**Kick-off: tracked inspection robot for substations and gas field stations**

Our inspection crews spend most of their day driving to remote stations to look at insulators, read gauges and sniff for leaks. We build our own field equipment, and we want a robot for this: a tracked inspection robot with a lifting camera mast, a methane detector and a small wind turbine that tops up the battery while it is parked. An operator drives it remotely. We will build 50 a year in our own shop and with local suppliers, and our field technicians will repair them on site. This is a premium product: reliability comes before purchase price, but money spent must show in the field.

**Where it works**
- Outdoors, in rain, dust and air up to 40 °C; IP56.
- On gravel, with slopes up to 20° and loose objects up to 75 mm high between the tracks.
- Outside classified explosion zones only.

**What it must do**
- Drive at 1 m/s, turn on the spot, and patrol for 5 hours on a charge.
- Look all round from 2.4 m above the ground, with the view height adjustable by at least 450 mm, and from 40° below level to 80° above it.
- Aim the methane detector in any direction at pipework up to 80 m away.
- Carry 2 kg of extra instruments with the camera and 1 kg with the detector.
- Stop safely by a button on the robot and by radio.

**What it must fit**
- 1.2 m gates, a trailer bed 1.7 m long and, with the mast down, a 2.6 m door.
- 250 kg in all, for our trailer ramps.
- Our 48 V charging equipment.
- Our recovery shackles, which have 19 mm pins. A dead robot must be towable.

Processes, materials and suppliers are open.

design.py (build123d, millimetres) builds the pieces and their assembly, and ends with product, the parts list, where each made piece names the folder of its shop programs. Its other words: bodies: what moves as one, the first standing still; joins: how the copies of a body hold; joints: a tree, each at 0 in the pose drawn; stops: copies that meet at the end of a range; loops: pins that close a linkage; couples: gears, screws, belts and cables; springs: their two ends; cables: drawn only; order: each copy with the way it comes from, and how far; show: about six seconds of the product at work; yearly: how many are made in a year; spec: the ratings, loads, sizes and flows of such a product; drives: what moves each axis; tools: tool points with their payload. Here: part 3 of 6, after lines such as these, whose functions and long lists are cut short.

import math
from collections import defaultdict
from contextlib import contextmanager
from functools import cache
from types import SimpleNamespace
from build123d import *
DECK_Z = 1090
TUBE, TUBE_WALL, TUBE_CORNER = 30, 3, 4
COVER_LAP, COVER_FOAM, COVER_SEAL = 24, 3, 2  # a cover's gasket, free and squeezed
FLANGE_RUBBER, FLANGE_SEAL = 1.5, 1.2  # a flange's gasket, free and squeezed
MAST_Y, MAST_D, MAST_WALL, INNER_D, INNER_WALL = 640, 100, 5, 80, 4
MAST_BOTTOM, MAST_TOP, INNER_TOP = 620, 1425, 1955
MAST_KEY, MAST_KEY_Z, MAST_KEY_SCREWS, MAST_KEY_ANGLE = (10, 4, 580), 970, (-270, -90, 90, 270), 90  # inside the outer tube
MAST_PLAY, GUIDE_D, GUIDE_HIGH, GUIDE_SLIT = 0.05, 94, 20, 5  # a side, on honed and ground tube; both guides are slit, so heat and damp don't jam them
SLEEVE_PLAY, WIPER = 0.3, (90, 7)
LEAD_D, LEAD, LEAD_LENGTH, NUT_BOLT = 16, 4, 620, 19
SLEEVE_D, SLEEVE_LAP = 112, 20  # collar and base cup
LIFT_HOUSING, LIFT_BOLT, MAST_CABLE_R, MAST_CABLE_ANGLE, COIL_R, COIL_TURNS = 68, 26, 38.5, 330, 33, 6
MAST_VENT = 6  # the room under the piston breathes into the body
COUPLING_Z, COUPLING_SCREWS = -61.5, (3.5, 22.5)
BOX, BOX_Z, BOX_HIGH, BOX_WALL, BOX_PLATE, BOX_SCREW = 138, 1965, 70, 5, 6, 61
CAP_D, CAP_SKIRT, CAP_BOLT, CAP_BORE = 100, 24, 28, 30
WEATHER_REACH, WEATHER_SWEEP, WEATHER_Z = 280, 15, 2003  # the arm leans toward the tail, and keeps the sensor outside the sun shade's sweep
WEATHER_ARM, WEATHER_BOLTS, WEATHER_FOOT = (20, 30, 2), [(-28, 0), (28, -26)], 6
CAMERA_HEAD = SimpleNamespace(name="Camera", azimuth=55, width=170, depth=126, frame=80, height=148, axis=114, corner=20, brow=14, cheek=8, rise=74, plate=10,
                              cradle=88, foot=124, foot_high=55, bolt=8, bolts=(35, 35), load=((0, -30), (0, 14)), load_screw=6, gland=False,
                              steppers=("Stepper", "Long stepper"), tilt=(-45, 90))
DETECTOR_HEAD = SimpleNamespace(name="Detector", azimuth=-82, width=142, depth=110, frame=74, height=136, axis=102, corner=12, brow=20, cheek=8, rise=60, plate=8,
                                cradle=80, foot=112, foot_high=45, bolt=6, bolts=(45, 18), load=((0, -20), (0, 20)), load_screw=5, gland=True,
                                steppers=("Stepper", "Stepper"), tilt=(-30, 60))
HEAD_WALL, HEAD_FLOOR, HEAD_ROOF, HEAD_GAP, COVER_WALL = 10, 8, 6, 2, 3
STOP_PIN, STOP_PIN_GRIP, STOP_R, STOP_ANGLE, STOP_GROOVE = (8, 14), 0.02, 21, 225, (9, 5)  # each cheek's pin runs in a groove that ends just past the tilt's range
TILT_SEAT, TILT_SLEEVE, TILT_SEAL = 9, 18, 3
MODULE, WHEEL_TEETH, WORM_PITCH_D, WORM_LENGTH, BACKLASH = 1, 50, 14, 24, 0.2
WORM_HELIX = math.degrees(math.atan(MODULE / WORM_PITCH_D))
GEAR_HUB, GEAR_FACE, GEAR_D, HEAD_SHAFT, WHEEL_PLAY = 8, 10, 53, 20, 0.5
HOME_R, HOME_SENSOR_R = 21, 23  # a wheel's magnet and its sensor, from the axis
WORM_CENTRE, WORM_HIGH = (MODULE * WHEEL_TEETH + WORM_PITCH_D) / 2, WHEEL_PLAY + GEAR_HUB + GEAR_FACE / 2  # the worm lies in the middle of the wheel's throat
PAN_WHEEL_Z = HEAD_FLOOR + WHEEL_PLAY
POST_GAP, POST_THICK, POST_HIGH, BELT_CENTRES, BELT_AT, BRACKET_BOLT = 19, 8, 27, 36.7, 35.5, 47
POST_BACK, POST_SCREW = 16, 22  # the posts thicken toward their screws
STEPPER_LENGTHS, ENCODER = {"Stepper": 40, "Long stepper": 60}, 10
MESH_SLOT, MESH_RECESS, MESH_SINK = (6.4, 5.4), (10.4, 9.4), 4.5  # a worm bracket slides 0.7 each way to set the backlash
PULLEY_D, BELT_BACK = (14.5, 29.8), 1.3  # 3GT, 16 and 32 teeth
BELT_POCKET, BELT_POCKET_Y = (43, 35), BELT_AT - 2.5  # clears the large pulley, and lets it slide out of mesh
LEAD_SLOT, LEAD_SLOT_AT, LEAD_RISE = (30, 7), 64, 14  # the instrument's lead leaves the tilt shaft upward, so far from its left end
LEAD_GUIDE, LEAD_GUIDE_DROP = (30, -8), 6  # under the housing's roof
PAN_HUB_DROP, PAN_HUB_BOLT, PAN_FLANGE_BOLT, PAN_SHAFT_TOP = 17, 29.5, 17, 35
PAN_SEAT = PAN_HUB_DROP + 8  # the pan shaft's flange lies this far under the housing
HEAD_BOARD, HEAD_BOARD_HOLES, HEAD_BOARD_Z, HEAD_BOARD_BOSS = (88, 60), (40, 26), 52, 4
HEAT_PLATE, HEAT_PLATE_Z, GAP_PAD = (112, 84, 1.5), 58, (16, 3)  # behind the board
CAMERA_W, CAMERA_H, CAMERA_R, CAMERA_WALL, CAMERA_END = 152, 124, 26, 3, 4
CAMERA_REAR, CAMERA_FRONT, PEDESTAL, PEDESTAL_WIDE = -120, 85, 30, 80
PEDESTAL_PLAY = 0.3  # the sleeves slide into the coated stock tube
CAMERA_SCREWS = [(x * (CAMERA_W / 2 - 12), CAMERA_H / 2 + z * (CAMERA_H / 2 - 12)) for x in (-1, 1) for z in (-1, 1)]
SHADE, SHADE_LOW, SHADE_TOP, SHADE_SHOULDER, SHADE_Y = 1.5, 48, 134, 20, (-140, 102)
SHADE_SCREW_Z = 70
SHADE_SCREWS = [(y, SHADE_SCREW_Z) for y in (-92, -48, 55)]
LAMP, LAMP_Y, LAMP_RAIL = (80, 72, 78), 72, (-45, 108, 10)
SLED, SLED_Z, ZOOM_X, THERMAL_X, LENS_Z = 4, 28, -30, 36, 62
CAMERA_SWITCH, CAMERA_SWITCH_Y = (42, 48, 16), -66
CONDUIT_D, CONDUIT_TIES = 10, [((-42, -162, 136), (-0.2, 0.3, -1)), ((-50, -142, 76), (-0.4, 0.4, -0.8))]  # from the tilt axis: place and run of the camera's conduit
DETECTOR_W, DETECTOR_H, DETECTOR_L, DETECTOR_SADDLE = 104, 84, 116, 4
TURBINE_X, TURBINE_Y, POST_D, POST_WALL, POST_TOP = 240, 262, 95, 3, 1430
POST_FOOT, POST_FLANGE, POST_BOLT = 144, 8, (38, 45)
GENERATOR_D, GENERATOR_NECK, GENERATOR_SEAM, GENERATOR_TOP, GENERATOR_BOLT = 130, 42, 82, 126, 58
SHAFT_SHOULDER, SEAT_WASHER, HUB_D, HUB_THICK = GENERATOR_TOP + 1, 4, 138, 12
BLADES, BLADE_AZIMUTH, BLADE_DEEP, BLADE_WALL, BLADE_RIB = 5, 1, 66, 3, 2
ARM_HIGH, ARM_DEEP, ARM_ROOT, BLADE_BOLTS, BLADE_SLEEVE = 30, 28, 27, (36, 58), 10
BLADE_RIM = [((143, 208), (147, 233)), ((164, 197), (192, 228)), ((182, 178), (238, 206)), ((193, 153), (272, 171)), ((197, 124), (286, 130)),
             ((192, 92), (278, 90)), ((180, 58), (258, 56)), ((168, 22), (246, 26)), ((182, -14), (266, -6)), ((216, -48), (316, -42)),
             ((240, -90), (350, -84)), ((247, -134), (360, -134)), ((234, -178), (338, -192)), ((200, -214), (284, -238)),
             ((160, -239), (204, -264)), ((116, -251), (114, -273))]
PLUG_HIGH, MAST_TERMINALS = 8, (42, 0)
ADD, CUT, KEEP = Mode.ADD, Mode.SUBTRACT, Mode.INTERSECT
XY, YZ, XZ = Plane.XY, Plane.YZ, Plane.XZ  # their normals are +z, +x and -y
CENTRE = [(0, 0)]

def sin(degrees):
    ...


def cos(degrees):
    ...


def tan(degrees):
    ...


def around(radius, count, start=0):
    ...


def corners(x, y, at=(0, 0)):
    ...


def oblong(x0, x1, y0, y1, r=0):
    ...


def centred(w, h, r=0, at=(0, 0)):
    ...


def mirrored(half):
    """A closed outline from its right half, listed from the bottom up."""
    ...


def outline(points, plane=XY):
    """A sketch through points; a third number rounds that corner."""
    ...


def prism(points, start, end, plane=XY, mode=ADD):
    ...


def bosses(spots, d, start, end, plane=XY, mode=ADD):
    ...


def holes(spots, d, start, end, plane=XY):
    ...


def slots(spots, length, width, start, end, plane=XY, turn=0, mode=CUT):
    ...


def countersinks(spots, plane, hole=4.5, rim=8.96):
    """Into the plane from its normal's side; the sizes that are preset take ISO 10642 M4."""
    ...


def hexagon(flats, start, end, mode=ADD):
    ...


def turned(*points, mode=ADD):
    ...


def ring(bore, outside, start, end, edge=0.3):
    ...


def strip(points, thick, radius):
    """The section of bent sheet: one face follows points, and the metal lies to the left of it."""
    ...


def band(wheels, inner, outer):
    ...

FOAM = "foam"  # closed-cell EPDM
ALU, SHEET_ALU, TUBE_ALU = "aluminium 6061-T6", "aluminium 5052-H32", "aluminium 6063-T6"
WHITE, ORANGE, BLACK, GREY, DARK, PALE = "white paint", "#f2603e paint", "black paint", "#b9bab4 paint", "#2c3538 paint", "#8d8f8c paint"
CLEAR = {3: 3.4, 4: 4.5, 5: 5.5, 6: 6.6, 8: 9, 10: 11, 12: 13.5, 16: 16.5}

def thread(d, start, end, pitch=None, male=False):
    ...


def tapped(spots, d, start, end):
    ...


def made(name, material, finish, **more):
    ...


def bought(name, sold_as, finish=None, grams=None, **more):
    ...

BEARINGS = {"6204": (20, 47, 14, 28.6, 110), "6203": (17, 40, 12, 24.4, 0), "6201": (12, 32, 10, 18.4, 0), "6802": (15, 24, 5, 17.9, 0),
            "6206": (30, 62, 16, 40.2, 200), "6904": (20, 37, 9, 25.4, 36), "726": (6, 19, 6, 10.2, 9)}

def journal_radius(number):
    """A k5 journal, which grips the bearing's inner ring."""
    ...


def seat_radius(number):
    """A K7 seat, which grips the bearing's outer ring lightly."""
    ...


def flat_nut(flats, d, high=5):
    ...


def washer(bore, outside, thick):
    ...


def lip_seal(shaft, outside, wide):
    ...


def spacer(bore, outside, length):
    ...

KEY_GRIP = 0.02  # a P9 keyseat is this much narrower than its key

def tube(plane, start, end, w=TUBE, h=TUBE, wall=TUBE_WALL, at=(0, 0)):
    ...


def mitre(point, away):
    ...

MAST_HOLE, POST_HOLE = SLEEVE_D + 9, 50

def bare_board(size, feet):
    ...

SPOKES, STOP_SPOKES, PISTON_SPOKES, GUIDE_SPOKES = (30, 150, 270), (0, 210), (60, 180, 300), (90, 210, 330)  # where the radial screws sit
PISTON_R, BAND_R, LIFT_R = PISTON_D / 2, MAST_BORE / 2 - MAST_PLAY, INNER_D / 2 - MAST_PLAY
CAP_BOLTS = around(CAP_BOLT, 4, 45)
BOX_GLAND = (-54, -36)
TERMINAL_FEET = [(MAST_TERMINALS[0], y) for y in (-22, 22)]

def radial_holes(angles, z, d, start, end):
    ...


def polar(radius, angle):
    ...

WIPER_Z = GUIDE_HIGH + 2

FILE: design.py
@made("Mast collar", ALU, "grey anodised aluminium")
def make_mast_collar():
    skirt, gap, seat, top = MAST_D / 2 + SLEEVE_PLAY, INNER_D / 2 + 1, WIPER[0] / 2 - 0.05, WIPER_Z + WIPER[1]
    with BuildPart() as part:
        turned((skirt, -SLEEVE_LAP, 0.8), (SLEEVE_D / 2, -SLEEVE_LAP, 1), (SLEEVE_D / 2, top, 5), (seat, top, 0.5), (seat, WIPER_Z), (gap, WIPER_Z), (gap, GUIDE_HIGH),
               (GUIDE_D / 2, GUIDE_HIGH), (GUIDE_D / 2, 0, 0.5), (skirt, 0))
        radial_holes(SPOKES, -SLEEVE_LAP / 2, CLEAR[5], 45, SLEEVE_D / 2)
        radial_holes(GUIDE_SPOKES, GUIDE_HIGH / 2, 5, 45, SLEEVE_D / 2)
    return part.part


@made("Mast guide ring", "phenolic laminate", "brown plastic")
def make_mast_guide_ring():  # trapped between the collar and the tube's end; three set screws close its slit and take up wear
    with BuildPart() as part:
        ring(INNER_D, GUIDE_D - 0.1, 0, GUIDE_HIGH - 0.2)
        prism(oblong(0, GUIDE_D, -GUIDE_SLIT / 2, GUIDE_SLIT / 2), 0, GUIDE_HIGH, mode=CUT)
    return part.part


@bought("Mast wiper", "steel-cased wiper 80 x 90 x 7 NBR, a press fit in an open bore", "black rubber", 30, material="rubber NBR")
def make_mast_wiper():
    return lip_seal(2 * LIFT_R, *WIPER)


@made("Mast base", ALU, "aluminium")
def make_mast_base():
    r = seat_radius("6201")
    with BuildPart() as part:
        turned((20, -LIFT_HOUSING, 0.5), (32, -LIFT_HOUSING, 0.5), (32, -8), (SLEEVE_D / 2, -8, 1), (SLEEVE_D / 2, SLEEVE_LAP, 1), (MAST_D / 2 + SLEEVE_PLAY, SLEEVE_LAP, 0.8),
               (MAST_D / 2 + SLEEVE_PLAY, 0), (r, 0, 0.5), (r, -10), (13.5, -10), (13.5, -14), (r, -14), (r, -25, 0.5), (20, -25))
        radial_holes(SPOKES, SLEEVE_LAP / 2, CLEAR[5], 45, SLEEVE_D / 2)
        for z in COUPLING_SCREWS:  # the key reaches each of the coupling's clamp screws
            radial_holes([0], COUPLING_Z + z, 14, 15, 32)
        holes([polar(MAST_CABLE_R, MAST_CABLE_ANGLE)], 10, -8, 0)
        holes([polar(MAST_CABLE_R, MAST_KEY_ANGLE)], MAST_VENT, -8, 0)
        holes(around(LIFT_BOLT, 4, 45), 4, -LIFT_HOUSING, 12 - LIFT_HOUSING)
    return part.part


@made("Lift spacer", "free-cutting steel 11SMnPb30", "zinc steel")
def make_lift_spacer():
    return spacer(12.2, 17, 4)


@made("Lift motor plate", SHEET_ALU, "aluminium")
def make_lift_motor_plate():
    with BuildPart() as part:
        bosses(CENTRE, 66, -4, 0)
        holes(CENTRE, 22.2, -4, 0)
        holes(around(LIFT_BOLT, 4, 45), CLEAR[4], -4, 0)
        holes(around(16, 4), CLEAR[3], -4, 0)
    return part.part


LEAD_SET = f"lead screw Tr{LEAD_D}x{LEAD}, self-locking, ends machined, with bronze flange nut"
LIFT_MOTOR = "brushless motor 24 V 60 W with 10:1 gearhead and encoder, 300 rpm, 1.6 N m"


@bought("Lead screw", LEAD_SET, "steel", 820, threads=[thread(12, (0, 0, -23.5), (0, 0, -31), 1, True)])
def make_lead_screw():
    with BuildPart() as part:
        turned((0, -48), (4, -48, 0.5), (4, -31), (6, -31, 0.5), (6, 0), (LEAD_D / 2, 0), (LEAD_D / 2, LEAD_LENGTH, 2), (0, LEAD_LENGTH))
    return part.part


@bought("Lead nut", LEAD_SET, "bronze", 170)
def make_lead_nut():
    with BuildPart() as part:
        turned((LEAD_D / 2 + 0.05, -8), (23.5, -8), (23.5, 0), (13, 0), (13, 28, 0.5), (LEAD_D / 2 + 0.05, 28))
        holes(around(NUT_BOLT, 3, 30), CLEAR[5], -8, 0)
    return part.part


@bought("Lift motor", LIFT_MOTOR, "black paint", 750, threads=tapped(around(16, 4), 3, 0, -7))
def make_lift_motor():
    with BuildPart() as part:
        turned((0, -130), (18, -130), (18, -112), (21, -112), (21, 0), (11, 0), (11, 2), (4.05, 2), (4.05, -20), (0, -20))
        holes(around(16, 4), 3, -8, 0)
    return part.part


@bought("Lift motor shaft", LIFT_MOTOR, "steel", 20)
def make_lift_motor_shaft():
    with BuildPart() as part:
        bosses(CENTRE, 8, -19.9, 23)
    return part.part


@bought("Coupling", "clamp-type beam coupling 8 to 8, 3 N m", "aluminium", 25)
def make_coupling():
    with BuildPart() as part:
        ring(8, 24, 0, 26)
        holes([(7.5, z) for z in COUPLING_SCREWS], 5.5, 3, 12, YZ)  # recesses of its clamp screws
    return part.part


@bought("Limit switch", "magnetic limit switch M8x1, 24 V", "chrome", 12, threads=[thread(8, (0, 0, 0), (0, 0, 24), 1, True)])
def make_limit_switch():
    with BuildPart() as part:
        bosses(CENTRE, 8, 0, 32)
    return part.part


@bought("Switch nut", "ISO4035 M8x1", "stainless steel")
def make_switch_nut():
    return flat_nut(13, 8, 4)


@made("Mast cap", ALU, "#55565a paint")
def make_mast_cap():
    seat = INNER_TOP - BOX_Z
    with BuildPart() as part:
        turned((CAP_BORE / 2, 0, 1), (CAP_D / 2, 0, 0.5), (CAP_D / 2, seat - CAP_SKIRT, 2), (INNER_D / 2 + 0.2, seat - CAP_SKIRT, 0.8), (INNER_D / 2 + 0.2, seat),
               (CAP_BORE / 2, seat, 1))
        holes(CAP_BOLTS, CLEAR[6], seat, 0)
    return part.part


@made("Mast box floor", SHEET_ALU, GREY)
def make_mast_box_floor():
    with BuildPart() as part:
        prism(centred(BOX, BOX, 12), 0, BOX_PLATE)
        holes(CENTRE, CAP_BORE, 0, BOX_PLATE)
        holes(CAP_BOLTS, CLEAR[6], 0, BOX_PLATE)
        holes(corners(BOX_SCREW, BOX_SCREW), CLEAR[5], 0, BOX_PLATE)
        holes([BOX_GLAND], 12.3, 0, BOX_PLATE)
        holes(TERMINAL_FEET, 3, 0, BOX_PLATE)
    return part.part


@bought("Terminal block", "plug-in terminal block, 12 ways, 24 V 8 A", "green plastic", 25)
def make_terminal_block():
    with BuildPart() as part:
        prism(centred(14, 52, 2, MAST_TERMINALS), 0, 3)
        prism(centred(14, 34, 0, MAST_TERMINALS), 3, 12)
        holes(TERMINAL_FEET, CLEAR[3], 0, 3)
    return part.part


WEATHER_MID = WEATHER_Z + WEATHER_ARM[1] / 2
WEATHER_ROOT = Pos(-BOX / 2 - WEATHER_FOOT, MAST_Y, WEATHER_MID) * Rot(0, 0, -WEATHER_SWEEP)
WEATHER_AT = WEATHER_ROOT * Pos(-WEATHER_REACH, 0, WEATHER_Z - WEATHER_MID)


@made("Mast box", ALU, GREY)
def make_mast_box():
    inside, roof = BOX / 2 - BOX_WALL, BOX_HIGH - BOX_PLATE
    with BuildPart() as part:
        prism(centred(BOX, BOX, 12), 0, BOX_HIGH)
        prism(mirrored([(inside - 20, -inside, 9), (inside, 20 - inside, 9), (inside, inside - 20, 9), (inside - 20, inside, 9)]), 0, roof, mode=CUT)
        holes(corners(BOX_SCREW, BOX_SCREW), 5, 0, 15)
        holes(corners(*CAMERA_HEAD.bolts), CLEAR[8], roof, BOX_HIGH)
        holes(CENTRE, 40, roof, BOX_HIGH)
        holes([(y, z + WEATHER_MID - BOX_Z - BOX_PLATE) for y, z in WEATHER_BOLTS], CLEAR[8], -BOX / 2, -inside, YZ)
    return part.part

@made("Weather arm foot", SHEET_ALU, DARK)
def make_weather_arm_foot():
    with BuildPart() as part:
        prism(oblong(-41, 41, -39, 21, 5), -WEATHER_FOOT, 0, YZ)
        holes(WEATHER_BOLTS, CLEAR[8], -WEATHER_FOOT, 0, YZ)
    return part.part


@made("Weather arm", TUBE_ALU, DARK)
def make_weather_arm():
    with BuildPart() as part:
        tube(YZ, 34 - WEATHER_REACH, WEATHER_ARM[0], *WEATHER_ARM)
        mitre((0, 0, 0), (cos(WEATHER_SWEEP), sin(WEATHER_SWEEP), 0))
    return part.part


WEATHER_FEET = [(0, -19), (0, 19)]


@made("Weather plate", SHEET_ALU, DARK)
def make_weather_plate():
    with BuildPart() as part:
        prism([(-50, -45, 10), (40, -45, 10), (74, -20, 6), (74, 20, 6), (40, 45, 10), (-50, 45, 10)], -4, 0)
        holes(WEATHER_FEET, CLEAR[5], -4, 0)
        holes([(-14, 0)], 20, -4, 0)
    return part.part


@bought("Weather sensor", "ultrasonic wind and weather sensor 24 V 1 W, RS485", "#8a8c8a plastic", 480, threads=tapped(WEATHER_FEET, 5, 0, 10))
def make_weather_sensor():
    with BuildPart() as part:
        turned((0, 0), (28, 0), (28, 32), (38, 36), (38, 44), (43, 46), (48, 60), (0, 60))
        bosses(around(41, 4, 20), 7, 60, 96)
        with Locations(*[(x, y, 60) for x, y in around(22, 4, 65)]):
            Cone(8, 4, 14, align=(Align.CENTER, Align.CENTER, Align.MIN))  # transducers
        turned((0, 96), (48, 96, 1), (48, 108, 3), (0, 108))
        bosses([(-14, 0)], 18, -34, 0)
        holes(WEATHER_FEET, 5, 0, 12)
    return part.part


# ---------------------------------------------------------------- pan and tilt heads
# The camera's tilt has the long stepper: at 500 rpm its 0.55 N m gives 21 N m through a worm of 40%, and the camera with its payload asks 11.4.
# At the rated 12 N m the throated wheel's flanks bear 280 MPa, and one angular-contact bearing takes the worm's 480 N.
# The belt then pulls 39 N on 6.9 teeth, and 72 N at the motor's stall, where a 6 mm 3GT belt may carry 120.
BRACKET_BOLTS = [(BRACKET_BOLT, s * POST_SCREW) for s in (-1, 1)]
MOTOR_CENTRE = (WORM_CENTRE, WORM_HIGH + BELT_CENTRES)
POST_OUT, POST_ENDS = POST_GAP + POST_THICK, (WORM_CENTRE - 12.5, WORM_CENTRE + 21)
WORM_SHOULDER = POST_OUT + 1.5 - BEARINGS["726"][2]
FORK_SCREW, FORK_Z = (-47, 0), PAN_SHAFT_TOP + 2


def head_outline(h, inset=0):
    x, corner = h.width / 2 - inset, h.corner - inset * 0.6
    return mirrored([(x - corner, inset, 4), (x, inset + corner, 4), (x, h.height - inset, 9 - inset)])


def head_window(h):
    x = h.width / 2 - HEAD_WALL
    return mirrored([(x, HEAD_FLOOR, 20 if h.corner > 12 else 6.5), (x, h.height - HEAD_ROOF, 6.5)])


def belt_pockets(h, start, end, plane, hand=1):
    """In the floor and in the left wall, beside the two worms' pulleys."""
    along = WORM_CENTRE + (BELT_POCKET[0] - BELT_POCKET[1]) / 2
    slots([(hand * along, HEAD_FLOOR + WORM_HIGH)], *BELT_POCKET, start, end, plane)
    slots([(hand * (HEAD_WALL + WORM_HIGH - h.width / 2), h.axis - along)], *BELT_POCKET, start, end, plane, 90)


def cover_screws(h):
    return [(s * (h.width - HEAD_WALL) / 2, z) for s in (-1, 1) for z in (h.corner + 16, h.axis - 2)]


def cover_depth(h):
    return (h.depth - h.frame) / 2 - COVER_SEAL


def head_housing(h):
    half, face = h.width / 2, h.frame / 2
    tilt_bolts = [(y, h.axis - x) for x, y in BRACKET_BOLTS]
    with BuildPart() as part:
        prism(head_outline(h), -face, face, XZ)
        prism(head_window(h), -face, face, XZ, CUT)
        belt_pockets(h, -face, -BELT_POCKET_Y, XZ)
        holes(CENTRE, 46, 0, HEAD_FLOOR)  # pilot of the pan hub
        holes(around(PAN_HUB_BOLT, 3, 60), 4, 0, HEAD_FLOOR)
        holes([FORK_SCREW], CLEAR[4], 0, HEAD_FLOOR)
        countersinks([FORK_SCREW], Plane((0, 0, 0), (1, 0, 0), (0, 0, -1)))
        slots(BRACKET_BOLTS, *MESH_SLOT, 0, HEAD_FLOOR)
        slots(BRACKET_BOLTS, *MESH_RECESS, 0, MESH_SINK)
        holes([(0, h.axis)], 21, -half, half, YZ)
        for start in (-half, half - TILT_SEAT):
            holes([(0, h.axis)], 2 * seat_radius("6802"), start, start + TILT_SEAT, YZ)
        with BuildSketch(YZ.offset(-half), YZ.offset(half - STOP_GROOVE[1])):
            with BuildLine():
                swing = CenterArc((0, h.axis), STOP_R, STOP_ANGLE + h.tilt[0], h.tilt[1] - h.tilt[0])
            SlotArc(swing, STOP_GROOVE[0])
        extrude(amount=STOP_GROOVE[1], dir=YZ.z_dir, mode=CUT)  # the tilt stops, behind the cheeks
        slots(tilt_bolts, *MESH_SLOT, -half, HEAD_WALL - half, YZ, 90)
        slots(tilt_bolts, *MESH_RECESS, -half, MESH_SINK - half, YZ, 90)
        for start in (-face, face - 12):
            holes(cover_screws(h), 4, start, start + 12, XZ)
    return part.part


def head_cover(h):
    """x across, y up, z out of the housing."""
    deep, wall = cover_depth(h), COVER_WALL
    feet = corners(*HEAD_BOARD_HOLES, (0, HEAD_BOARD_Z))

    def skin(inset):
        with BuildPart() as body:
            prism(head_outline(h, inset), 0, deep - inset)
            out, top = deep - inset, h.height - inset * 1.4
            prism([(-1, -1), (top + 5, -1), (top - h.brow - 4, out, 14 - inset), (10 + inset / 2, out, 8 - inset), (-1, out - 11 - inset / 2)], -h.width, h.width, YZ, KEEP)
            prism(mirrored([(h.width / 2 - inset, -20), (h.width / 2 - inset, out, 13 - inset)]), -h.height - 1, 1, XZ, KEEP)
            for x, y in cover_screws(h):
                slots([(x + math.copysign(10, x), y)], 29 + 2 * inset, 9 + 2 * inset, 0 if inset else 4, deep)  # scallops for the screws
        return body.part

    outside, inside = skin(0), skin(wall)
    with BuildPart() as part:
        add(outside)
        add(inside, mode=CUT)
        bosses(feet, 8, deep - wall - HEAD_BOARD_BOSS, deep - wall)
        holes(feet, 4, deep - wall - HEAD_BOARD_BOSS, deep - 2)  # for threaded inserts
        holes(cover_screws(h), 6, 0, 4)
    return part.part


def head_gasket(h):
    with BuildPart() as part:
        prism(head_outline(h), 0, COVER_FOAM)
        prism(head_window(h), 0, COVER_FOAM, mode=CUT)
        belt_pockets(h, 0, COVER_FOAM, XY, -1)
        holes(cover_screws(h), 5.8, 0, COVER_FOAM)
    return part.part


def head_foot(h):
    bottom, under = -HEAD_GAP - h.foot_high, -PAN_SEAT - 6
    with BuildPart() as part:
        turned((30, bottom, 1), (h.foot / 2, bottom, 1), (h.foot / 2, -HEAD_GAP, 4), (42.5, -HEAD_GAP, 0.6), (42.5, -9), (38, -9), (38, -PAN_SEAT), (8, -PAN_SEAT, 0.5),
               (8, under, 0.5), (30, under))
        holes(around(PAN_FLANGE_BOLT, 3, h.azimuth - 30), CLEAR[4], under, -PAN_SEAT)  # they set the pan's home direction
        holes(corners(*h.bolts), h.bolt, bottom, bottom + 3 * h.bolt)
        if h.gland:
            radial_holes([0], bottom + 9.5, 12, 25, h.foot / 2)
    return part.part


def tilt_shaft(h):
    """z runs along the tilt axis; the instrument's lead comes in at the left end, and leaves toward -x, which is up."""
    seat, end = h.width / 2 - TILT_SEAT, h.width / 2 + HEAD_GAP + h.cheek - 0.3
    half = [(HEAD_SHAFT / 2 - 0.01, seat - 0.7, 0.3), (8.7, seat - 0.7), (8.7, seat), (journal_radius("6802"), seat), (journal_radius("6802"), end, 0.4)]
    left = -end - 8
    floor = left + LEAD_SLOT_AT + LEAD_SLOT[0] / 2 + 3
    with BuildPart() as part:
        turned((4, left, 0.4), (6, left, 0.7), (6, -end - 2.2), (5.3, -end - 1.5), (5.3, -end), *[(r, -z, *edge) for r, z, *edge in reversed(half)], *half,
               (3, end, 0.4), (3, end - 18), (0, end - 18), (0, floor), (4, floor))
        for s in (-1, 1):
            for start in (-end, h.width / 2 + HEAD_GAP):
                prism(centred(20, 4, 0, (0, s * 8)), start, start + h.cheek - 0.3, mode=CUT)  # flats that drive the cheeks
        radial_holes([90, 270], HEAD_WALL + WHEEL_PLAY + GEAR_HUB / 2 - h.width / 2, 5.1, 7, HEAD_SHAFT / 2)
        slots([(0, left + LEAD_SLOT_AT)], *LEAD_SLOT, -HEAD_SHAFT, 0, YZ, 90)
    return part.part


def cheek_screws(h):
    return [(s * (h.cradle / 2 - 16), h.rise + h.plate / 2) for s in (-1, 1)]


def cradle_cheek(h):
    with BuildPart() as part:
        prism(mirrored([(29, -28, 8), (29, 18, 20), (h.cradle / 2, h.rise - 16, 20), (h.cradle / 2, h.rise + h.plate + 2, 2)]), -h.cheek / 2, h.cheek / 2, YZ)
        with BuildSketch(YZ):
            Circle(7.6)
            Rectangle(12.15, 20, mode=KEEP)
        extrude(amount=h.cheek, both=True, mode=CUT)
        holes(cheek_screws(h), CLEAR[4], -h.cheek, h.cheek, YZ)
        holes([polar(STOP_R, STOP_ANGLE)], STOP_PIN[0] - STOP_PIN_GRIP, -h.cheek, h.cheek, YZ)
        holes(CENTRE, 4, -29, 0, XZ)  # a set screw takes up the play on the shaft's flats
    return part.part


def cradle_plate(h):
    half = h.width / 2 + HEAD_GAP
    with BuildPart() as part:
        prism(centred(2 * half, h.cradle, 1), h.rise, h.rise + h.plate)
        holes(h.load, CLEAR[h.load_screw], h.rise, h.rise + h.plate)
        for start in (-half, half - 14):
            holes(cheek_screws(h), 4, start, start + 14, YZ)
    return part.part


@made("Camera head housing", ALU, GREY)
def make_camera_head_housing():
    return head_housing(CAMERA_HEAD)


@made("Detector head housing", ALU, "#d2d3cd paint")
def make_detector_head_housing():
    return head_housing(DETECTOR_HEAD)


@made("Camera head cover", "PA12", GREY)
def make_camera_head_cover():
    return head_cover(CAMERA_HEAD)


@made("Detector head cover", "PA12", "#d2d3cd paint")
def make_detector_head_cover():
    return head_cover(DETECTOR_HEAD)


@made("Camera head gasket", FOAM, "grey rubber")
def make_camera_head_gasket():
    return head_gasket(CAMERA_HEAD)


@made("Detector head gasket", FOAM, "grey rubber")
def make_detector_head_gasket():
    return head_gasket(DETECTOR_HEAD)


@made("Camera head foot", ALU, GREY)
def make_camera_head_foot():
    return head_foot(CAMERA_HEAD)


@made("Detector head foot", ALU, "#d2d3cd paint")
def make_detector_head_foot():
    return head_foot(DETECTOR_HEAD)


@made("Camera tilt shaft", "stainless steel 303", "stainless steel")
def make_camera_tilt_shaft():
    return tilt_shaft(CAMERA_HEAD)


@made("Detector tilt shaft", "stainless steel 303", "stainless steel")
def make_detector_tilt_shaft():
    return tilt_shaft(DETECTOR_HEAD)


@made("Camera cheek", SHEET_ALU, GREY)
def make_camera_cheek():
    return cradle_cheek(CAMERA_HEAD)


@made("Detector cheek", SHEET_ALU, "#d2d3cd paint")
def make_detector_cheek():
    return cradle_cheek(DETECTOR_HEAD)


@made("Camera cradle plate", ALU, DARK)
def make_camera_cradle_plate():
    return cradle_plate(CAMERA_HEAD)


@made("Detector cradle plate", ALU, "#d2d3cd paint")
def make_detector_cradle_plate():
    return cradle_plate(DETECTOR_HEAD)


@made("Pan hub", ALU, "grey anodised aluminium")
def make_pan_hub():  # hard anodised, since the pan seal's lip runs on its rim
    r, wide = seat_radius("6904"), BEARINGS["6904"][2]
    with BuildPart() as part:
        turned((r, -PAN_HUB_DROP, 0.5), (23, -PAN_HUB_DROP, 0.5), (23, -9), (35, -9, 1), (35, 0, 0.3), (22.97, 0), (22.97, HEAD_FLOOR - 0.5, 0.5),
               (r, HEAD_FLOOR - 0.5, 0.5), (r, PAN_WHEEL_Z - wide), (16.5, PAN_WHEEL_Z - wide), (16.5, wide - PAN_HUB_DROP), (r, wide - PAN_HUB_DROP))
        holes(around(PAN_HUB_BOLT, 3, 60), CLEAR[4], -9, 0)
    return part.part


@made("Pan shaft", "stainless steel 303", "stainless steel")
def make_pan_shaft():
    r, clamp = journal_radius("6904"), PAN_WHEEL_Z + GEAR_HUB + GEAR_FACE - 2
    with BuildPart() as part:
        turned((4, -PAN_SEAT - 3, 1), (7.97, -PAN_SEAT - 3, 0.5), (7.97, -PAN_SEAT), (22, -PAN_SEAT, 0.5), (22, 6 - PAN_SEAT, 0.5), (12.5, 6 - PAN_SEAT), (12.5, -PAN_HUB_DROP),
               (r, -PAN_HUB_DROP), (r, clamp - 1), (r - 0.7, clamp - 1), (r - 0.7, clamp + 0.8), (r, clamp + 1.5), (r, PAN_SHAFT_TOP, 0.7), (6.3, PAN_SHAFT_TOP, 0.4),
               (6.3, PAN_SHAFT_TOP - 16), (4, PAN_SHAFT_TOP - 16))
        holes(around(PAN_FLANGE_BOLT, 3, 60), 4, -PAN_SEAT, 6 - PAN_SEAT)
        radial_holes([90, 270], PAN_WHEEL_Z + GEAR_HUB / 2, 5.1, 7, r + 1)
    return part.part


@made("Pan spacer", "free-cutting steel 11SMnPb30", "zinc steel")
def make_pan_spacer():
    return spacer(20.2, 25, PAN_WHEEL_Z + PAN_HUB_DROP - 2 * BEARINGS["6904"][2])


@bought("Pan seal", "shaft seal 70 x 85 x 7 NBR", "black rubber", 18, material="rubber NBR")
def make_pan_seal():
    return lip_seal(70, 85, 7)


@bought("Tilt seal", "shaft seal 18 x 24 x 3 NBR", "black rubber", 2, material="rubber NBR")
def make_tilt_seal():
    return lip_seal(TILT_SLEEVE, 24, TILT_SEAL)


@made("Tilt sleeve", "stainless steel 303", "stainless steel")
def make_tilt_sleeve():  # between a bearing's inner ring and its cheek, it locates the shaft and carries the seal's lip; retaining compound seals its bore
    bore, _, wide, *_ = BEARINGS["6802"]
    return spacer(bore + 0.05, TILT_SLEEVE, TILT_SEAT - wide + HEAD_GAP - 0.1)


@bought("Stop pin", f"ISO2338 {STOP_PIN[0]}x{STOP_PIN[1]}", "stainless steel")
def make_stop_pin():
    d, length = STOP_PIN
    with BuildPart() as part:
        turned((0, 0), (d / 2, 0, 0.8), (d / 2, length, 0.8), (0, length))
    return part.part


def gear_section(off):
    """Involute teeth, 20 degrees, with a gap on the x axis, so far off the worm's axis; root and flanks follow the worm's round."""
    pitch_r, twist = MODULE * WHEEL_TEETH / 2, math.degrees(2 * off * tan(WORM_HELIX) / (MODULE * WHEEL_TEETH))
    throat = lambda r: WORM_CENTRE - math.sqrt(r ** 2 - off ** 2)
    root_r, tip_r = throat(WORM_PITCH_D / 2 + 1.25 * MODULE), min(throat(WORM_PITCH_D / 2 - MODULE), GEAR_D / 2)
    involute = lambda r: math.degrees(math.tan(a := math.acos(pitch_r * cos(20) / r)) - a)
    thicker = lambda r: (math.hypot(WORM_CENTRE - r, off) - WORM_CENTRE + r) * tan(20)
    half = lambda r: math.degrees(((math.pi * MODULE / 2 - BACKLASH) / 2 + thicker(r)) / pitch_r) + involute(pitch_r) - involute(r)
    point = lambda r, angle: (*polar(r, angle + twist), GEAR_HUB + GEAR_FACE / 2 + off)
    edges, step = [], 360 / WHEEL_TEETH
    for mid in ((k + 0.5) * step for k in range(WHEEL_TEETH)):
        up, down = ([point(r, mid + s * half(r)) for r in (root_r, (root_r + tip_r) / 2, tip_r)] for s in (-1, 1))
        edges += [Edge.make_three_point_arc(*up), Edge.make_line(up[2], down[2]), Edge.make_three_point_arc(*down[::-1]),
                  Edge.make_line(down[0], point(root_r, mid + step - half(root_r)))]
    return Face(Wire(edges))


@bought("Worm wheel", "throated worm wheel, module 1, 50 teeth, CuSn12, hobbed to match its worm, bore 20 H7", "bronze", 190, material="phosphor bronze",
        threads=[thread(5, (0, s * 16, GEAR_HUB / 2), (0, s * HEAD_SHAFT / 2, GEAR_HUB / 2)) for s in (-1, 1)])
def make_worm_wheel():
    top = GEAR_HUB + GEAR_FACE
    with BuildPart() as part:
        loft([gear_section(off) for off in (-GEAR_FACE / 2, 0, GEAR_FACE / 2)])
        turned((0, 0), (12.5, 0), (12.5, 0.6), (16, 0.6), (16, GEAR_HUB), (0, GEAR_HUB))
        turned((0, 0), (HEAD_SHAFT / 2 + 0.4, 0), (HEAD_SHAFT / 2 + 0.01, 0.4), (HEAD_SHAFT / 2 + 0.01, top - 0.4), (HEAD_SHAFT / 2 + 0.4, top), (0, top), mode=CUT)
        radial_holes([90, 270], GEAR_HUB / 2, 5, 5, 16)
        holes([(0, HOME_R)], 4, GEAR_HUB, GEAR_HUB + 2)
    return part.part


WORM_ENDS, WORM_JOURNALS = (-POST_OUT - 8.5, BELT_AT + 14), (-POST_OUT - 1, BELT_AT + 6.5)


@bought("Worm", "case-hardened and ground worm, module 1, one start, pitch diameter 14, ends machined", "steel", 50, material="case-hardening steel 16MnCr5",
        threads=[thread(5, (0, 0, end), (0, 0, journal), male=True) for end, journal in zip(WORM_ENDS, WORM_JOURNALS)])
def make_worm():
    lead, r, journal = math.pi * MODULE, WORM_PITCH_D / 2, journal_radius("726")
    side = lambda radius: lead / 4 + (radius - r) * tan(20)
    root, tip, out = r - 1.25 * MODULE, r + MODULE, r + 1.2 * MODULE
    (low, high), (first, last), short = WORM_ENDS, WORM_JOURNALS, 0.5 - WORM_SHOULDER  # at the short shoulder the nut sets the bearings' play
    with BuildPart() as groove:
        sweep(outline([(root, -side(root)), (out, -side(out)), (out, side(out)), (root, side(root))], XZ), Edge.make_helix(lead, lead, r), is_frenet=True)
    with BuildPart() as part:
        turned((0, low), (2.5, low, 0.5), (2.5, first - 1.8), (1.95, first - 1.3), (1.95, first), (journal, first, 0.3), (journal, short), (4.5, short),
               (4.5, -WORM_LENGTH / 2), (tip, -WORM_LENGTH / 2, 1), (tip, WORM_LENGTH / 2, 1), (4.5, WORM_LENGTH / 2), (4.5, WORM_SHOULDER), (journal, WORM_SHOULDER),
               (journal, last, 0.3), (1.95, last), (1.95, last + 1.3), (2.5, last + 1.8), (2.5, high, 0.5), (0, high))
        for turn in range(-5, 4):
            with Locations((0, 0, (turn + 0.5) * lead)):
                add(groove.part, mode=CUT)
    return part.part


@made("Worm bracket", ALU, "aluminium")
def make_worm_bracket():
    x, z = MOTOR_CENTRE
    near, far = POST_ENDS
    with BuildPart() as part:
        prism([(near, 0), (far, 0), (far, z + 21), (x - 21, z + 21), (x - 21, z - 19), (near, z - 27, 9)], -POST_OUT, POST_OUT, XZ)
        prism([(0, -POST_GAP), (near, -POST_GAP), (far, -POST_BACK), (far, POST_BACK), (near, POST_GAP), (0, POST_GAP)], 4, POST_HIGH, mode=CUT)
        prism(oblong(0, far, -POST_OUT, POST_GAP), POST_HIGH, z + 21, mode=CUT)
        holes([(x, WORM_HIGH)], WORM_PITCH_D + 2 * MODULE + 0.5, -POST_OUT, POST_OUT, XZ)
        for span in ((-POST_OUT, -WORM_SHOULDER), (WORM_SHOULDER, POST_OUT)):  # the bearings stand back to back, each on a shoulder
            holes([(x, WORM_HIGH)], 2 * seat_radius("726"), *span, XZ)
        holes([MOTOR_CENTRE], 23.5, -POST_OUT, 0, XZ)
        holes(corners(15.5, 15.5, MOTOR_CENTRE), 4.2, -POST_OUT, 0, XZ)  # NEMA 17; the motor shifts 0.6 each way to tension its belt
        holes(BRACKET_BOLTS, 5, 0, 16)
    return part.part


STEPPER, LONG_STEPPER = "stepper motor NEMA 17, 24 V 1.5 A, 0.42 N m, with encoder", "stepper motor NEMA 17, 24 V 2.5 A, 0.8 N m, with encoder"


def stepper(length):
    with BuildPart() as part:
        prism(mirrored([(17, -21), (21, -17), (21, 17), (17, 21)]), -length, 0)
        bosses(CENTRE, 22, 0, 2)
        bosses(CENTRE, 34, -length - ENCODER, -length)
        holes(CENTRE, 5.1, -length - 4, 2)
        holes(corners(15.5, 15.5), 3, -5, 0)
    return part.part


def stepper_rotor(length):
    with BuildPart() as part:
        bosses(CENTRE, 5, -length - 3.9, 24)
    return part.part


@bought("Stepper", STEPPER, "black paint", 310, threads=tapped(corners(15.5, 15.5), 3, 0, -4.5))
def make_stepper():
    return stepper(STEPPER_LENGTHS["Stepper"])


@bought("Stepper rotor", STEPPER, "steel", 10)
def make_stepper_rotor():
    return stepper_rotor(STEPPER_LENGTHS["Stepper"])


@bought("Long stepper", LONG_STEPPER, "black paint", 510, threads=tapped(corners(15.5, 15.5), 3, 0, -4.5))
def make_long_stepper():
    return stepper(STEPPER_LENGTHS["Long stepper"])


@bought("Long stepper rotor", LONG_STEPPER, "steel", 13)
def make_long_stepper_rotor():
    return stepper_rotor(STEPPER_LENGTHS["Long stepper"])


def pulley(d, bore, hub):
    turned((bore / 2, -7), (4.5, -7), (4.5, -6.5), (hub / 2, -6.5), (hub / 2, -1), (d / 2, -1), (d / 2, 7), (bore / 2, 7))


@bought("Motor pulley", "flanged timing pulley 3GT, 16 teeth, bore 5", "aluminium", 6, threads=[thread(3, (6, 0, -3.8), (2.5, 0, -3.8))])
def make_motor_pulley():
    with BuildPart() as part:
        pulley(PULLEY_D[0], 5.02, 12)
        for start in (-1, 6.2):
            ring(PULLEY_D[0] - 2, PULLEY_D[0] + 4, start, start + 0.8, 0.1)  # flanges
        radial_holes([0], -3.8, 3, 0, 6)
    return part.part


@bought("Worm pulley", "timing pulley 3GT, 32 teeth, bore 6", "aluminium", 17, threads=[thread(3, (8, 0, -3.8), (3, 0, -3.8))])
def make_worm_pulley():
    with BuildPart() as part:
        pulley(PULLEY_D[1], 6.02, 16)
        radial_holes([0], -3.8, 3, 0, 8)
    return part.part


@bought("Timing belt", "timing belt 147-3GT-6", "black rubber", 2, material="rubber")
def make_timing_belt():
    with BuildPart() as part:
        extrude(band([(0, 0, PULLEY_D[1] / 2), (BELT_CENTRES, 0, PULLEY_D[0] / 2)], 0, BELT_BACK), 6, dir=(0, 0, 1))
    return part.part


SLIP_RING = "capsule slip ring 12.5 mm, 12 ways of 2 A, with Ethernet"


@bought("Slip ring", SLIP_RING, "black plastic", 10)
def make_slip_ring():
    return spacer(7.1, 12.5, 16)


@bought("Slip ring rotor", SLIP_RING, "brass", 4)
def make_slip_ring_rotor():
    return spacer(4.2, 7, 20.5)


@made("Slip ring driver", "galvanised steel DX51D", "zinc steel")
def make_slip_ring_driver():
    with BuildPart() as part:
        prism(strip([(-54, HEAD_FLOOR), (-34, HEAD_FLOOR), (-34, FORK_Z), (8, FORK_Z)], 2, 2), -8, 8, XZ)
        holes([FORK_SCREW], CLEAR[4], HEAD_FLOOR, HEAD_FLOOR + 2)
        holes(CENTRE, 7.1, FORK_Z, FORK_Z + 2)
    return part.part


@bought("Home sensor", "potted Hall switch 10 x 8 x 5, 5 V", "black plastic", 2)
def make_home_sensor():
    with BuildPart() as part:
        prism(centred(10, 8, 1), 0, 5)
    return part.part


@bought("Lead guide", "bonded cable guide with a 6 mm eye", "black plastic", 1)
def make_lead_guide():
    with BuildPart() as part:
        prism(centred(16, 16, 2), 0, 1.5)
        prism(mirrored([(5, 0), (5, LEAD_GUIDE_DROP + 5, 4)]), -2, 2, YZ)
        holes([(0, LEAD_GUIDE_DROP)], 6, -2, 2, YZ)
    return part.part


@made("Head board", "FR4", "green")
def make_head_board():
    return bare_board(HEAD_BOARD, HEAD_BOARD_HOLES)


@made("Heat plate", SHEET_ALU, "aluminium")
def make_heat_plate():  # bonded into the rear cover, it spreads the bridges' heat over that wall
    with BuildPart() as part:
        prism(centred(*HEAT_PLATE[:2], 5, (0, HEAD_BOARD_Z - HEAT_PLATE_Z)), 0, HEAT_PLATE[2])
        holes(corners(*HEAD_BOARD_HOLES), 9, 0, HEAT_PLATE[2])
    return part.part


@bought("Gap pad", "soft self-adhesive thermal gap pad 16 x 16 x 3, 5 W/m K", "grey rubber", 2, material="silicone")
def make_gap_pad():
    with BuildPart() as part:
        prism(centred(GAP_PAD[0], GAP_PAD[0]), 0, GAP_PAD[1])
    return part.part


# ---------------------------------------------------------------- camera; x across, y the way it looks, z up from its underside
CAMERA_SECTION = oblong(-CAMERA_W / 2, CAMERA_W / 2, 0, CAMERA_H, CAMERA_R)
WINDOWS = {"Zoom window": (ZOOM_X, 52), "Thermal window": (THERMAL_X, 36)}
CAMERA_GLANDS, SLED_SCREWS = [(-38, 88), (-38, 58)], [(x, SLED_Z + 18) for x in (-6, 40)]
ZOOM_FEET, THERMAL_FEET = [(ZOOM_X, y) for y in (-40, 40)], [(THERMAL_X, y) for y in (10, 45)]
SWITCH_FEET = [(THERMAL_X, CAMERA_SWITCH_Y + y) for y in (-16, 16)]
LAMP_FEET = [(0, LAMP_Y + y) for y in (-22, 22)]
LAMP_EYES = [(x, LAMP[2] / 2) for x in (-19, 19)]
RAIL_SCREW = (0, LAMP_RAIL[0] + 15)


def camera_tube(start, end):
    prism(CAMERA_SECTION, start, end, XZ)
    x, low, high, web = CAMERA_W / 2 - CAMERA_WALL, CAMERA_WALL, CAMERA_H - CAMERA_WALL, 25  # filled corners and ribs keep every screw hole blind
    rib = [(x, SHADE_SCREW_Z - 5), (x - 7, SHADE_SCREW_Z - 5, 1), (x - 7, SHADE_SCREW_Z + 5, 1), (x, SHADE_SCREW_Z + 5)]
    prism(mirrored([(6.5, 17, 1), (6.5, low), (x - web, low, 4), (x, low + web, 4), *rib, (x, high - web, 4), (x - web, high, 4)]), start, end, XZ, CUT)


@made("Camera housing", TUBE_ALU, "#6f6f6b paint")
def make_camera_housing():
    with BuildPart() as part:
        camera_tube(-CAMERA_FRONT, -CAMERA_REAR)
        for start in (-CAMERA_FRONT, -CAMERA_REAR - 14):
            holes(CAMERA_SCREWS, 4, start, start + 14, XZ)
        holes(CAMERA_HEAD.load, 6, 0, 14)
        for start in (-CAMERA_W / 2, CAMERA_W / 2 - 7.5):
            holes(SHADE_SCREWS, 4, start, start + 7.5, YZ)
    return part.part


@made("Camera gasket", FOAM, "black rubber")
def make_camera_gasket():
    with BuildPart() as part:
        camera_tube(-COVER_FOAM / 2, COVER_FOAM / 2)
        holes(CAMERA_SCREWS, 5.8, -COVER_FOAM, COVER_FOAM, XZ)
    return part.part


def camera_end():
    prism(CAMERA_SECTION, -CAMERA_END / 2, CAMERA_END / 2, XZ)
    holes(CAMERA_SCREWS, 6, -CAMERA_END, CAMERA_END, XZ)


@made("Camera face", SHEET_ALU, DARK)
def make_camera_face():
    with BuildPart() as part:
        camera_end()
        for x, d in WINDOWS.values():
            holes([(x, LENS_Z)], d, -CAMERA_END, CAMERA_END, XZ)
    return part.part


@made("Camera back", SHEET_ALU, DARK)
def make_camera_back():
    with BuildPart() as part:
        camera_end()
        holes(CAMERA_GLANDS, 12.3, -CAMERA_END, CAMERA_END, XZ)
        holes(SLED_SCREWS, CLEAR[4], -CAMERA_END, CAMERA_END, XZ)
    return part.part


def window(d):
    with BuildPart() as part:
        bosses(CENTRE, d, 0, 3)
    return part.part


@bought("Zoom window", "optical glass window 60 x 3", "clear", 21, material="glass")
def make_zoom_window():
    return window(60)


@bought("Thermal window", "germanium window 44 x 3", "black plastic", 24, material="glass")
def make_thermal_window():
    return window(44)


@made("Camera sled", SHEET_ALU, "aluminium")
def make_camera_sled():
    back, under = CAMERA_REAR - COVER_SEAL, SLED_Z - SLED
    with BuildPart() as part:
        prism(strip([(back, SLED_Z + 26), (back, under), (62, under)], SLED, 4), -58, 58, YZ)
        prism(oblong(-58, -20, SLED_Z + 16, SLED_Z + 26), -back - SLED, -back, XZ, CUT)  # clears the lower gland
        holes(SLED_SCREWS, 4, -back - SLED, -back, XZ)
        holes(ZOOM_FEET + THERMAL_FEET + SWITCH_FEET, CLEAR[3], under, SLED_Z)
    return part.part


def imager(feet, width, high, rear, lens):
    x = feet[0][0]
    with BuildPart() as part:
        prism(oblong(x - width / 2, x + width / 2, SLED_Z, SLED_Z + high, 3), -58, -rear, XZ)
        bosses([(x, LENS_Z)], lens, 5 - CAMERA_FRONT, -58, XZ)
        holes(feet, 3, SLED_Z, SLED_Z + 6)
    return part.part


@bought("Zoom camera", "30x zoom network camera block, 24 V 8 W", "black plastic", 420, threads=tapped(ZOOM_FEET, 3, SLED_Z, SLED_Z + 5.5))
def make_zoom_camera():
    return imager(ZOOM_FEET, 56, 66, -70, 50)


@bought("Thermal camera", "thermal imager 640 x 512 with network port, 24 V 3 W", "black anodised aluminium", 190, threads=tapped(THERMAL_FEET, 3, SLED_Z, SLED_Z + 5.5))
def make_thermal_camera():
    return imager(THERMAL_FEET, 46, 56, -10, 36)


@bought("Camera switch", "three-port Ethernet switch module that passes supply and RS485 on, 24 V 1 W", "#23486e plastic", 35, threads=tapped(SWITCH_FEET, 3, SLED_Z, SLED_Z + 5.5))
def make_camera_switch():
    with BuildPart() as part:
        prism(centred(*CAMERA_SWITCH[:2], 2, (THERMAL_X, CAMERA_SWITCH_Y)), SLED_Z, SLED_Z + CAMERA_SWITCH[2])
        holes(SWITCH_FEET, 3, SLED_Z, SLED_Z + 6)
    return part.part


@made("Sun shade", SHEET_ALU, "#d4d3d0 paint")
def make_sun_shade():
    x, shoulder, (rear, front) = CAMERA_W / 2, SHADE_TOP - SHADE_SHOULDER, SHADE_Y
    with BuildPart() as part:
        prism(strip([(-x, SHADE_LOW), (-x, shoulder), (SHADE_SHOULDER - x, SHADE_TOP), (x - SHADE_SHOULDER, SHADE_TOP), (x, shoulder), (x, SHADE_LOW)], SHADE, 3), -front, -rear, XZ)
        prism([(rear, shoulder - 10), (rear, SHADE_LOW), (rear + 26, SHADE_LOW)], -CAMERA_W, CAMERA_W, YZ, CUT)
        holes(SHADE_SCREWS, CLEAR[4], -CAMERA_W, CAMERA_W, YZ)
        holes(LAMP_FEET + [RAIL_SCREW], CLEAR[4], SHADE_TOP, SHADE_TOP + SHADE)
    return part.part


@made("Camera pedestal", TUBE_ALU, DARK)
def make_camera_pedestal():
    (_, first), (_, last) = CAMERA_HEAD.load
    with BuildPart() as part:
        tube(XZ, -last - 14, 14 - first, PEDESTAL_WIDE, PEDESTAL)
        holes(CAMERA_HEAD.load, CLEAR[6], -PEDESTAL, PEDESTAL)
    return part.part


@made("Pedestal sleeve", ALU, "aluminium")
def make_pedestal_sleeve():  # carries the screw's clamp through the tube
    return spacer(CLEAR[6], 14, PEDESTAL - 2 * TUBE_WALL - PEDESTAL_PLAY)


@made("Lamp rail", ALU, BLACK)
def make_lamp_rail():
    rear, front, thick = LAMP_RAIL
    with BuildPart() as part:
        prism(oblong(-38, 38, rear, front, 6), 0, thick)
        holes(LAMP_FEET, CLEAR[4], 0, thick)
        holes([RAIL_SCREW], 4, 0, thick)
    return part.part


RANGEFINDER = "laser rangefinder with infrared lamp, 24 V 10 W, IP66"


@bought("Lamp glass", RANGEFINDER, "clear", 5, material="glass")
def make_lamp_glass():
    return window(30)


@bought("Lamp", RANGEFINDER, "#b4b6ba paint", 420, threads=tapped([(x, y - LAMP_Y) for x, y in LAMP_FEET], 4, 0, 10))
def make_lamp():
    w, d, h = LAMP
    with BuildPart() as part:
        prism(oblong(-w / 2, w / 2, 0, h, 5), -d / 2, d / 2, XZ)
        holes(LAMP_EYES, 30, -d / 2, 3 - d / 2, XZ)
        prism(oblong(-w / 2 + 5, w / 2 - 5, d / 2, d / 2 + 12, 0), h - 2, h)  # visor
        bosses([(-18, 22)], 12, d / 2, d / 2 + 10, XZ)  # socket
        holes([(x, y - LAMP_Y) for x, y in LAMP_FEET], 4, 0, 11)
    return part.part


@bought("Cable tie", "cable tie 4.8 mm, UV-resistant", "black plastic", 1)
def make_cable_tie():
    r = CONDUIT_D / 2 - 0.5  # pulled tight, it bites into the conduit
    with BuildPart() as part:
        ring(2 * r, 2 * r + 2.6, -2.4, 2.4, 0.2)
        prism(oblong(r + 0.5, r + 6, -3, 3, 1), -3.8, 3.8)  # head
        prism(oblong(r + 5, r + 24, -0.65, 0.65), -2.4, 2.4)  # tail
    return part.part


# ---------------------------------------------------------------- methane detector; z up from the cradle
DETECTOR_AXIS, DETECTOR_PAD = DETECTOR_SADDLE + 46, DETECTOR_SADDLE + 20
DETECTOR_SCREWS = [(0, DETECTOR_SADDLE + 7), (-38, DETECTOR_SADDLE + 64), (38, DETECTOR_SADDLE + 64)]


def detector_section(y, inset=0):
    low = DETECTOR_SADDLE
    with BuildSketch(XZ.offset(-y)) as sketch:
        add(outline(mirrored([(23, low, 18), (DETECTOR_W / 2 + 3, low + 52, 30), (32, low + DETECTOR_H, 30)])))
        if inset:
            offset(amount=-inset)
    return sketch.sketch


@made("Detector shell", "PA12", "#c3c9cc paint")
def make_detector_shell():
    end, taper = DETECTOR_L / 2, 20
    with BuildPart() as part:
        loft([detector_section(-end, 9), detector_section(taper - end)], ruled=True)
        extrude(detector_section(taper - end), DETECTOR_L - taper, dir=(0, 1, 0))
        prism(centred(32, 66, 8), 0, DETECTOR_SADDLE + 2)
        loft([detector_section(3 - end, 11), detector_section(taper - end + 1, 3)], ruled=True, mode=CUT)
        extrude(detector_section(taper - end + 1, 3), DETECTOR_L, dir=(0, 1, 0), mode=CUT)
        bosses(DETECTOR_HEAD.load, 14, DETECTOR_SADDLE, DETECTOR_PAD)
        bosses(DETECTOR_SCREWS, 10, -end, 10 - end, XZ)
        bosses(DETECTOR_SCREWS, 7.5, -end - COVER_SEAL, -end, XZ)  # pads that set the gasket's squeeze
        holes(DETECTOR_SCREWS, 4, -end - COVER_SEAL, 4 - end, XZ)  # for threaded inserts
        holes(DETECTOR_HEAD.load, CLEAR[5], 0, DETECTOR_PAD)
        holes([(0, DETECTOR_AXIS)], 12.4, end - 4, end, XZ)
    return part.part


@made("Detector face", SHEET_ALU, "#c3c9cc paint")
def make_detector_face():
    with BuildPart() as part:
        extrude(detector_section(0), 1.5, dir=(0, 1, 0))
        holes([(0, DETECTOR_AXIS)], 38, -2, 0, XZ)
        holes(DETECTOR_SCREWS, CLEAR[3], -2, 0, XZ)
    return part.part


@made("Detector gasket", FOAM, "grey rubber")
def make_detector_gasket():
    with BuildPart() as part:
        extrude(detector_section(0), COVER_FOAM / 2, both=True)
        holes([(0, DETECTOR_AXIS)], 48, -COVER_FOAM, COVER_FOAM, XZ)
        holes(DETECTOR_SCREWS, 7.8, -COVER_FOAM, COVER_FOAM, XZ)
    return part.part


@bought("Detector window", "infrared glass window 44 x 3", "clear", 11, material="glass")
def make_detector_window():
    return window(44)


@bought("Methane module", "laser methane detector module, 100 m, 24 V 3 W, RS485", "#9aa4aa paint", 300, threads=tapped(DETECTOR_HEAD.load, 5, DETECTOR_PAD, DETECTOR_PAD + 9))
def make_methane_module():
    with BuildPart() as part:
        prism(oblong(-25, 25, DETECTOR_PAD, DETECTOR_PAD + 50, 6), -42, 32, XZ)
        bosses([(0, DETECTOR_AXIS)], 40, -53, -42, XZ)
        holes(DETECTOR_HEAD.load, 5, DETECTOR_PAD, DETECTOR_PAD + 10)
    return part.part


# ---------------------------------------------------------------- wind turbine
GENERATOR_BOLTS, CASE_SCREWS, CASE_SHOULDER = around(GENERATOR_BOLT, 4, 45), around(60.5, 4), 110
LOWER_RACE, UPPER_RACE, STATOR_Z, STATOR_D, STACK, LEAD_HOLE = 38, 106, 58, 112, 20, (-26, 0)

HUB_SEAT, HUB_WASHER = SHAFT_SHOULDER + SEAT_WASHER, 3.4


def post_foot(thick):
    with BuildPart() as part:
        bosses(CENTRE, POST_FOOT, 0, thick)
        holes(CENTRE, POST_HOLE + 10, 0, thick)
        holes(corners(*POST_BOLT), CLEAR[8] + 1, 0, thick)
    return part.part


@made("Post foot", SHEET_ALU, WHITE)
def make_post_foot():
    return post_foot(POST_FLANGE)


@made("Post gasket", "rubber EPDM", "grey rubber")
def make_post_gasket():
    return post_foot(FLANGE_RUBBER)


@made("Turbine post", TUBE_ALU, WHITE)
def make_turbine_post():
    length = POST_TOP - DECK_Z - FLANGE_SEAL - 2 * POST_FLANGE
    with BuildPart() as part:
        bosses(CENTRE, POST_D, 0, length)
        holes(CENTRE, POST_D - 2 * POST_WALL, 0, length)
    return part.part


@made("Post head", SHEET_ALU, WHITE)
def make_post_head():
    with BuildPart() as part:
        bosses(CENTRE, GENERATOR_D + 6, -POST_FLANGE, 0)
        holes(CENTRE, 70, -POST_FLANGE, 0)
        holes(GENERATOR_BOLTS, CLEAR[6], -POST_FLANGE, 0)
    return part.part


@made("Generator case", ALU, WHITE)
def make_generator_case():
    r, seat, floor = GENERATOR_D / 2, seat_radius("6203"), LOWER_RACE + BEARINGS["6203"][2]
    with BuildPart() as part:
        turned((16, 0, 1), (r, 0, 1), (r, 10, 1), (33, 10), (33, GENERATOR_NECK), (r, GENERATOR_NECK, 3), (r, GENERATOR_SEAM, 0.8), (STATOR_D / 2 + 0.06, GENERATOR_SEAM, 0.6),
               (STATOR_D / 2 + 0.06, STATOR_Z), (52, STATOR_Z), (52, floor), (seat, floor, 0.5), (seat, LOWER_RACE), (16, LOWER_RACE))
        holes(GENERATOR_BOLTS, 6, 0, 10)
        holes(CASE_SCREWS, 4, GENERATOR_SEAM - 17, GENERATOR_SEAM)
        holes([LEAD_HOLE], 8, 0, floor)
    return part.part


@made("Generator lid", ALU, WHITE)
def make_generator_lid():
    r, seat, spigot = GENERATOR_D / 2, seat_radius("6203"), STATOR_Z + STACK + 0.3
    with BuildPart() as part:
        turned((52, spigot), (STATOR_D / 2, spigot, 0.6), (STATOR_D / 2, GENERATOR_SEAM), (r, GENERATOR_SEAM, 0.8), (r, CASE_SHOULDER, 0.8), (55, CASE_SHOULDER),
               (30, CASE_SHOULDER + 8), (26, GENERATOR_TOP), (15, GENERATOR_TOP, 0.5), (15, UPPER_RACE + 12.3), (seat, UPPER_RACE + 12.3), (seat, UPPER_RACE, 0.5), (52, UPPER_RACE, 3))
        holes(CASE_SCREWS, CLEAR[4], GENERATOR_SEAM, CASE_SHOULDER)
    return part.part


@made("Generator shaft", "stainless steel 420", "stainless steel")  # from quenched and tempered bar
def make_generator_shaft():
    r, end = journal_radius("6203"), HUB_SEAT + HUB_THICK + HUB_WASHER + 12
    with BuildPart() as part:
        turned((0, LOWER_RACE + 0.5), (r, LOWER_RACE + 0.5, 0.6), (r, LOWER_RACE + 12), (11.5, LOWER_RACE + 12), (11.5, STATOR_Z), (9.95, STATOR_Z), (9.95, UPPER_RACE, 0.4),
               (r, UPPER_RACE), (r, SHAFT_SHOULDER, 0.4), (6, SHAFT_SHOULDER), (6, end, 1), (0, end))
        slots([(0, HUB_SEAT + HUB_THICK / 2)], 10, 4 - KEY_GRIP, 3.5, 7, YZ, 90)
    return part.part


@bought("Hub key", "parallel key DIN 6885 A 4 x 4 x 10", "stainless steel", 1)
def make_hub_key():
    with BuildPart() as part:
        slots(CENTRE, 10, 4, 0, 4, YZ, 90, ADD)
    return part.part


GENERATOR = "frameless three-phase permanent-magnet generator 24 V 200 W"


@bought("Generator stator", GENERATOR, "copper", 1250)
def make_generator_stator():
    with BuildPart() as part:
        turned((32, -5), (50, -5, 2), (50, 0), (STATOR_D / 2, 0), (STATOR_D / 2, STACK), (50, STACK), (50, STACK + 12, 3), (32, STACK + 12))
    return part.part


@bought("Generator rotor", GENERATOR, "steel", 430)
def make_generator_rotor():
    return spacer(20, 63, STACK)


@bought("Generator seal", "shaft seal 17 x 30 x 6 NBR", "black rubber", 4, material="rubber NBR")
def make_generator_seal():
    return lip_seal(17, 30, 6)


@made("Turbine hub", ALU, "aluminium")
def make_turbine_hub():
    with BuildPart() as part:
        ring(12.05, HUB_D, 0, HUB_THICK, 0.5)
        prism(oblong(0, 7.8, -2, 2), 0, HUB_THICK, mode=CUT)
        for r in BLADE_BOLTS:
            holes(around(r, BLADES), 6, 0, HUB_THICK)
    return part.part


@bought("Dome nut", "DIN1587 M12", "stainless steel")
def make_dome_nut():
    with BuildPart() as part:
        hexagon(18, 0, 9.6)
        bosses(CENTRE, 17.1, 9.6, 15.45)
        with Locations((0, 0, 15.45)):
            Sphere(8.54)
        holes(CENTRE, 12, 0, 14.4)
    return part.part


@bought("Seat washer", "hardened stainless washer 12.2 x 30 x 4", "stainless steel", 18)
def make_seat_washer():  # spreads the nut's clamp from the shaft's shoulder over the hub
    return washer(12.2, 30, SEAT_WASHER)


@bought("Blade sleeve", "knurled compression sleeve 6.6 x 10 x 30", "stainless steel", 10)
def make_blade_sleeve():  # carries the screw's clamp through the nylon arm
    return spacer(CLEAR[6], BLADE_SLEEVE + 0.08, ARM_HIGH)


@bought("Hub washer", "wedge-locking washer pair M12, 13 x 25.4 x 3.4", "stainless steel", 10)
def make_hub_washer():
    return washer(13, 25.4, HUB_WASHER)


# A blade is drawn with x outward, y up and z the way it runs: it is hollow toward -z, and its mould parts at z = 0.
DRAFT = 0.6
BLADE_SECTION = ((1, 0), (0.96, 0.25), (0.85, 0.55), (0.62, 0.82), (0.32, 0.96), (0, 1))  # half width against depth


def scoop(wall):
    """The two lobes as one loft through the rim stations; with a wall, the room inside."""
    inner, outer = ([Vector(station[k]) for station in BLADE_RIM] for k in (0, 1))
    wires, last = [], len(BLADE_RIM) - 1
    for k, (a, b) in enumerate(zip(inner, outer)):
        across = (b - a).normalized()
        runs = [(rim[min(k + 1, last)] - rim[max(k - 1, 0)]).normalized() for rim in (inner, outer)]
        a, b = a + across * (wall / across.cross(runs[0]).length), b - across * (wall / across.cross(runs[1]).length)
        inward = (runs[0] + runs[1]).normalized() * ((k == 0) - (k == last))
        below = 1 if wall else 0
        mid, up = (a + b) / 2 + inward * wall - Vector(0, 0, below), (Vector(0, 0, 1) + inward * tan(2)) * (BLADE_DEEP - wall + below)
        points = [mid + (b - a) / 2 * x + up * z for x, z in [*BLADE_SECTION, *[(-x, z) for x, z in BLADE_SECTION[-2::-1]]]]
        wires.append(Wire([Edge.make_spline(points, parameters=list(range(len(points)))), Edge.make_line(points[-1], points[0])]))
    return Solid.make_loft(wires)
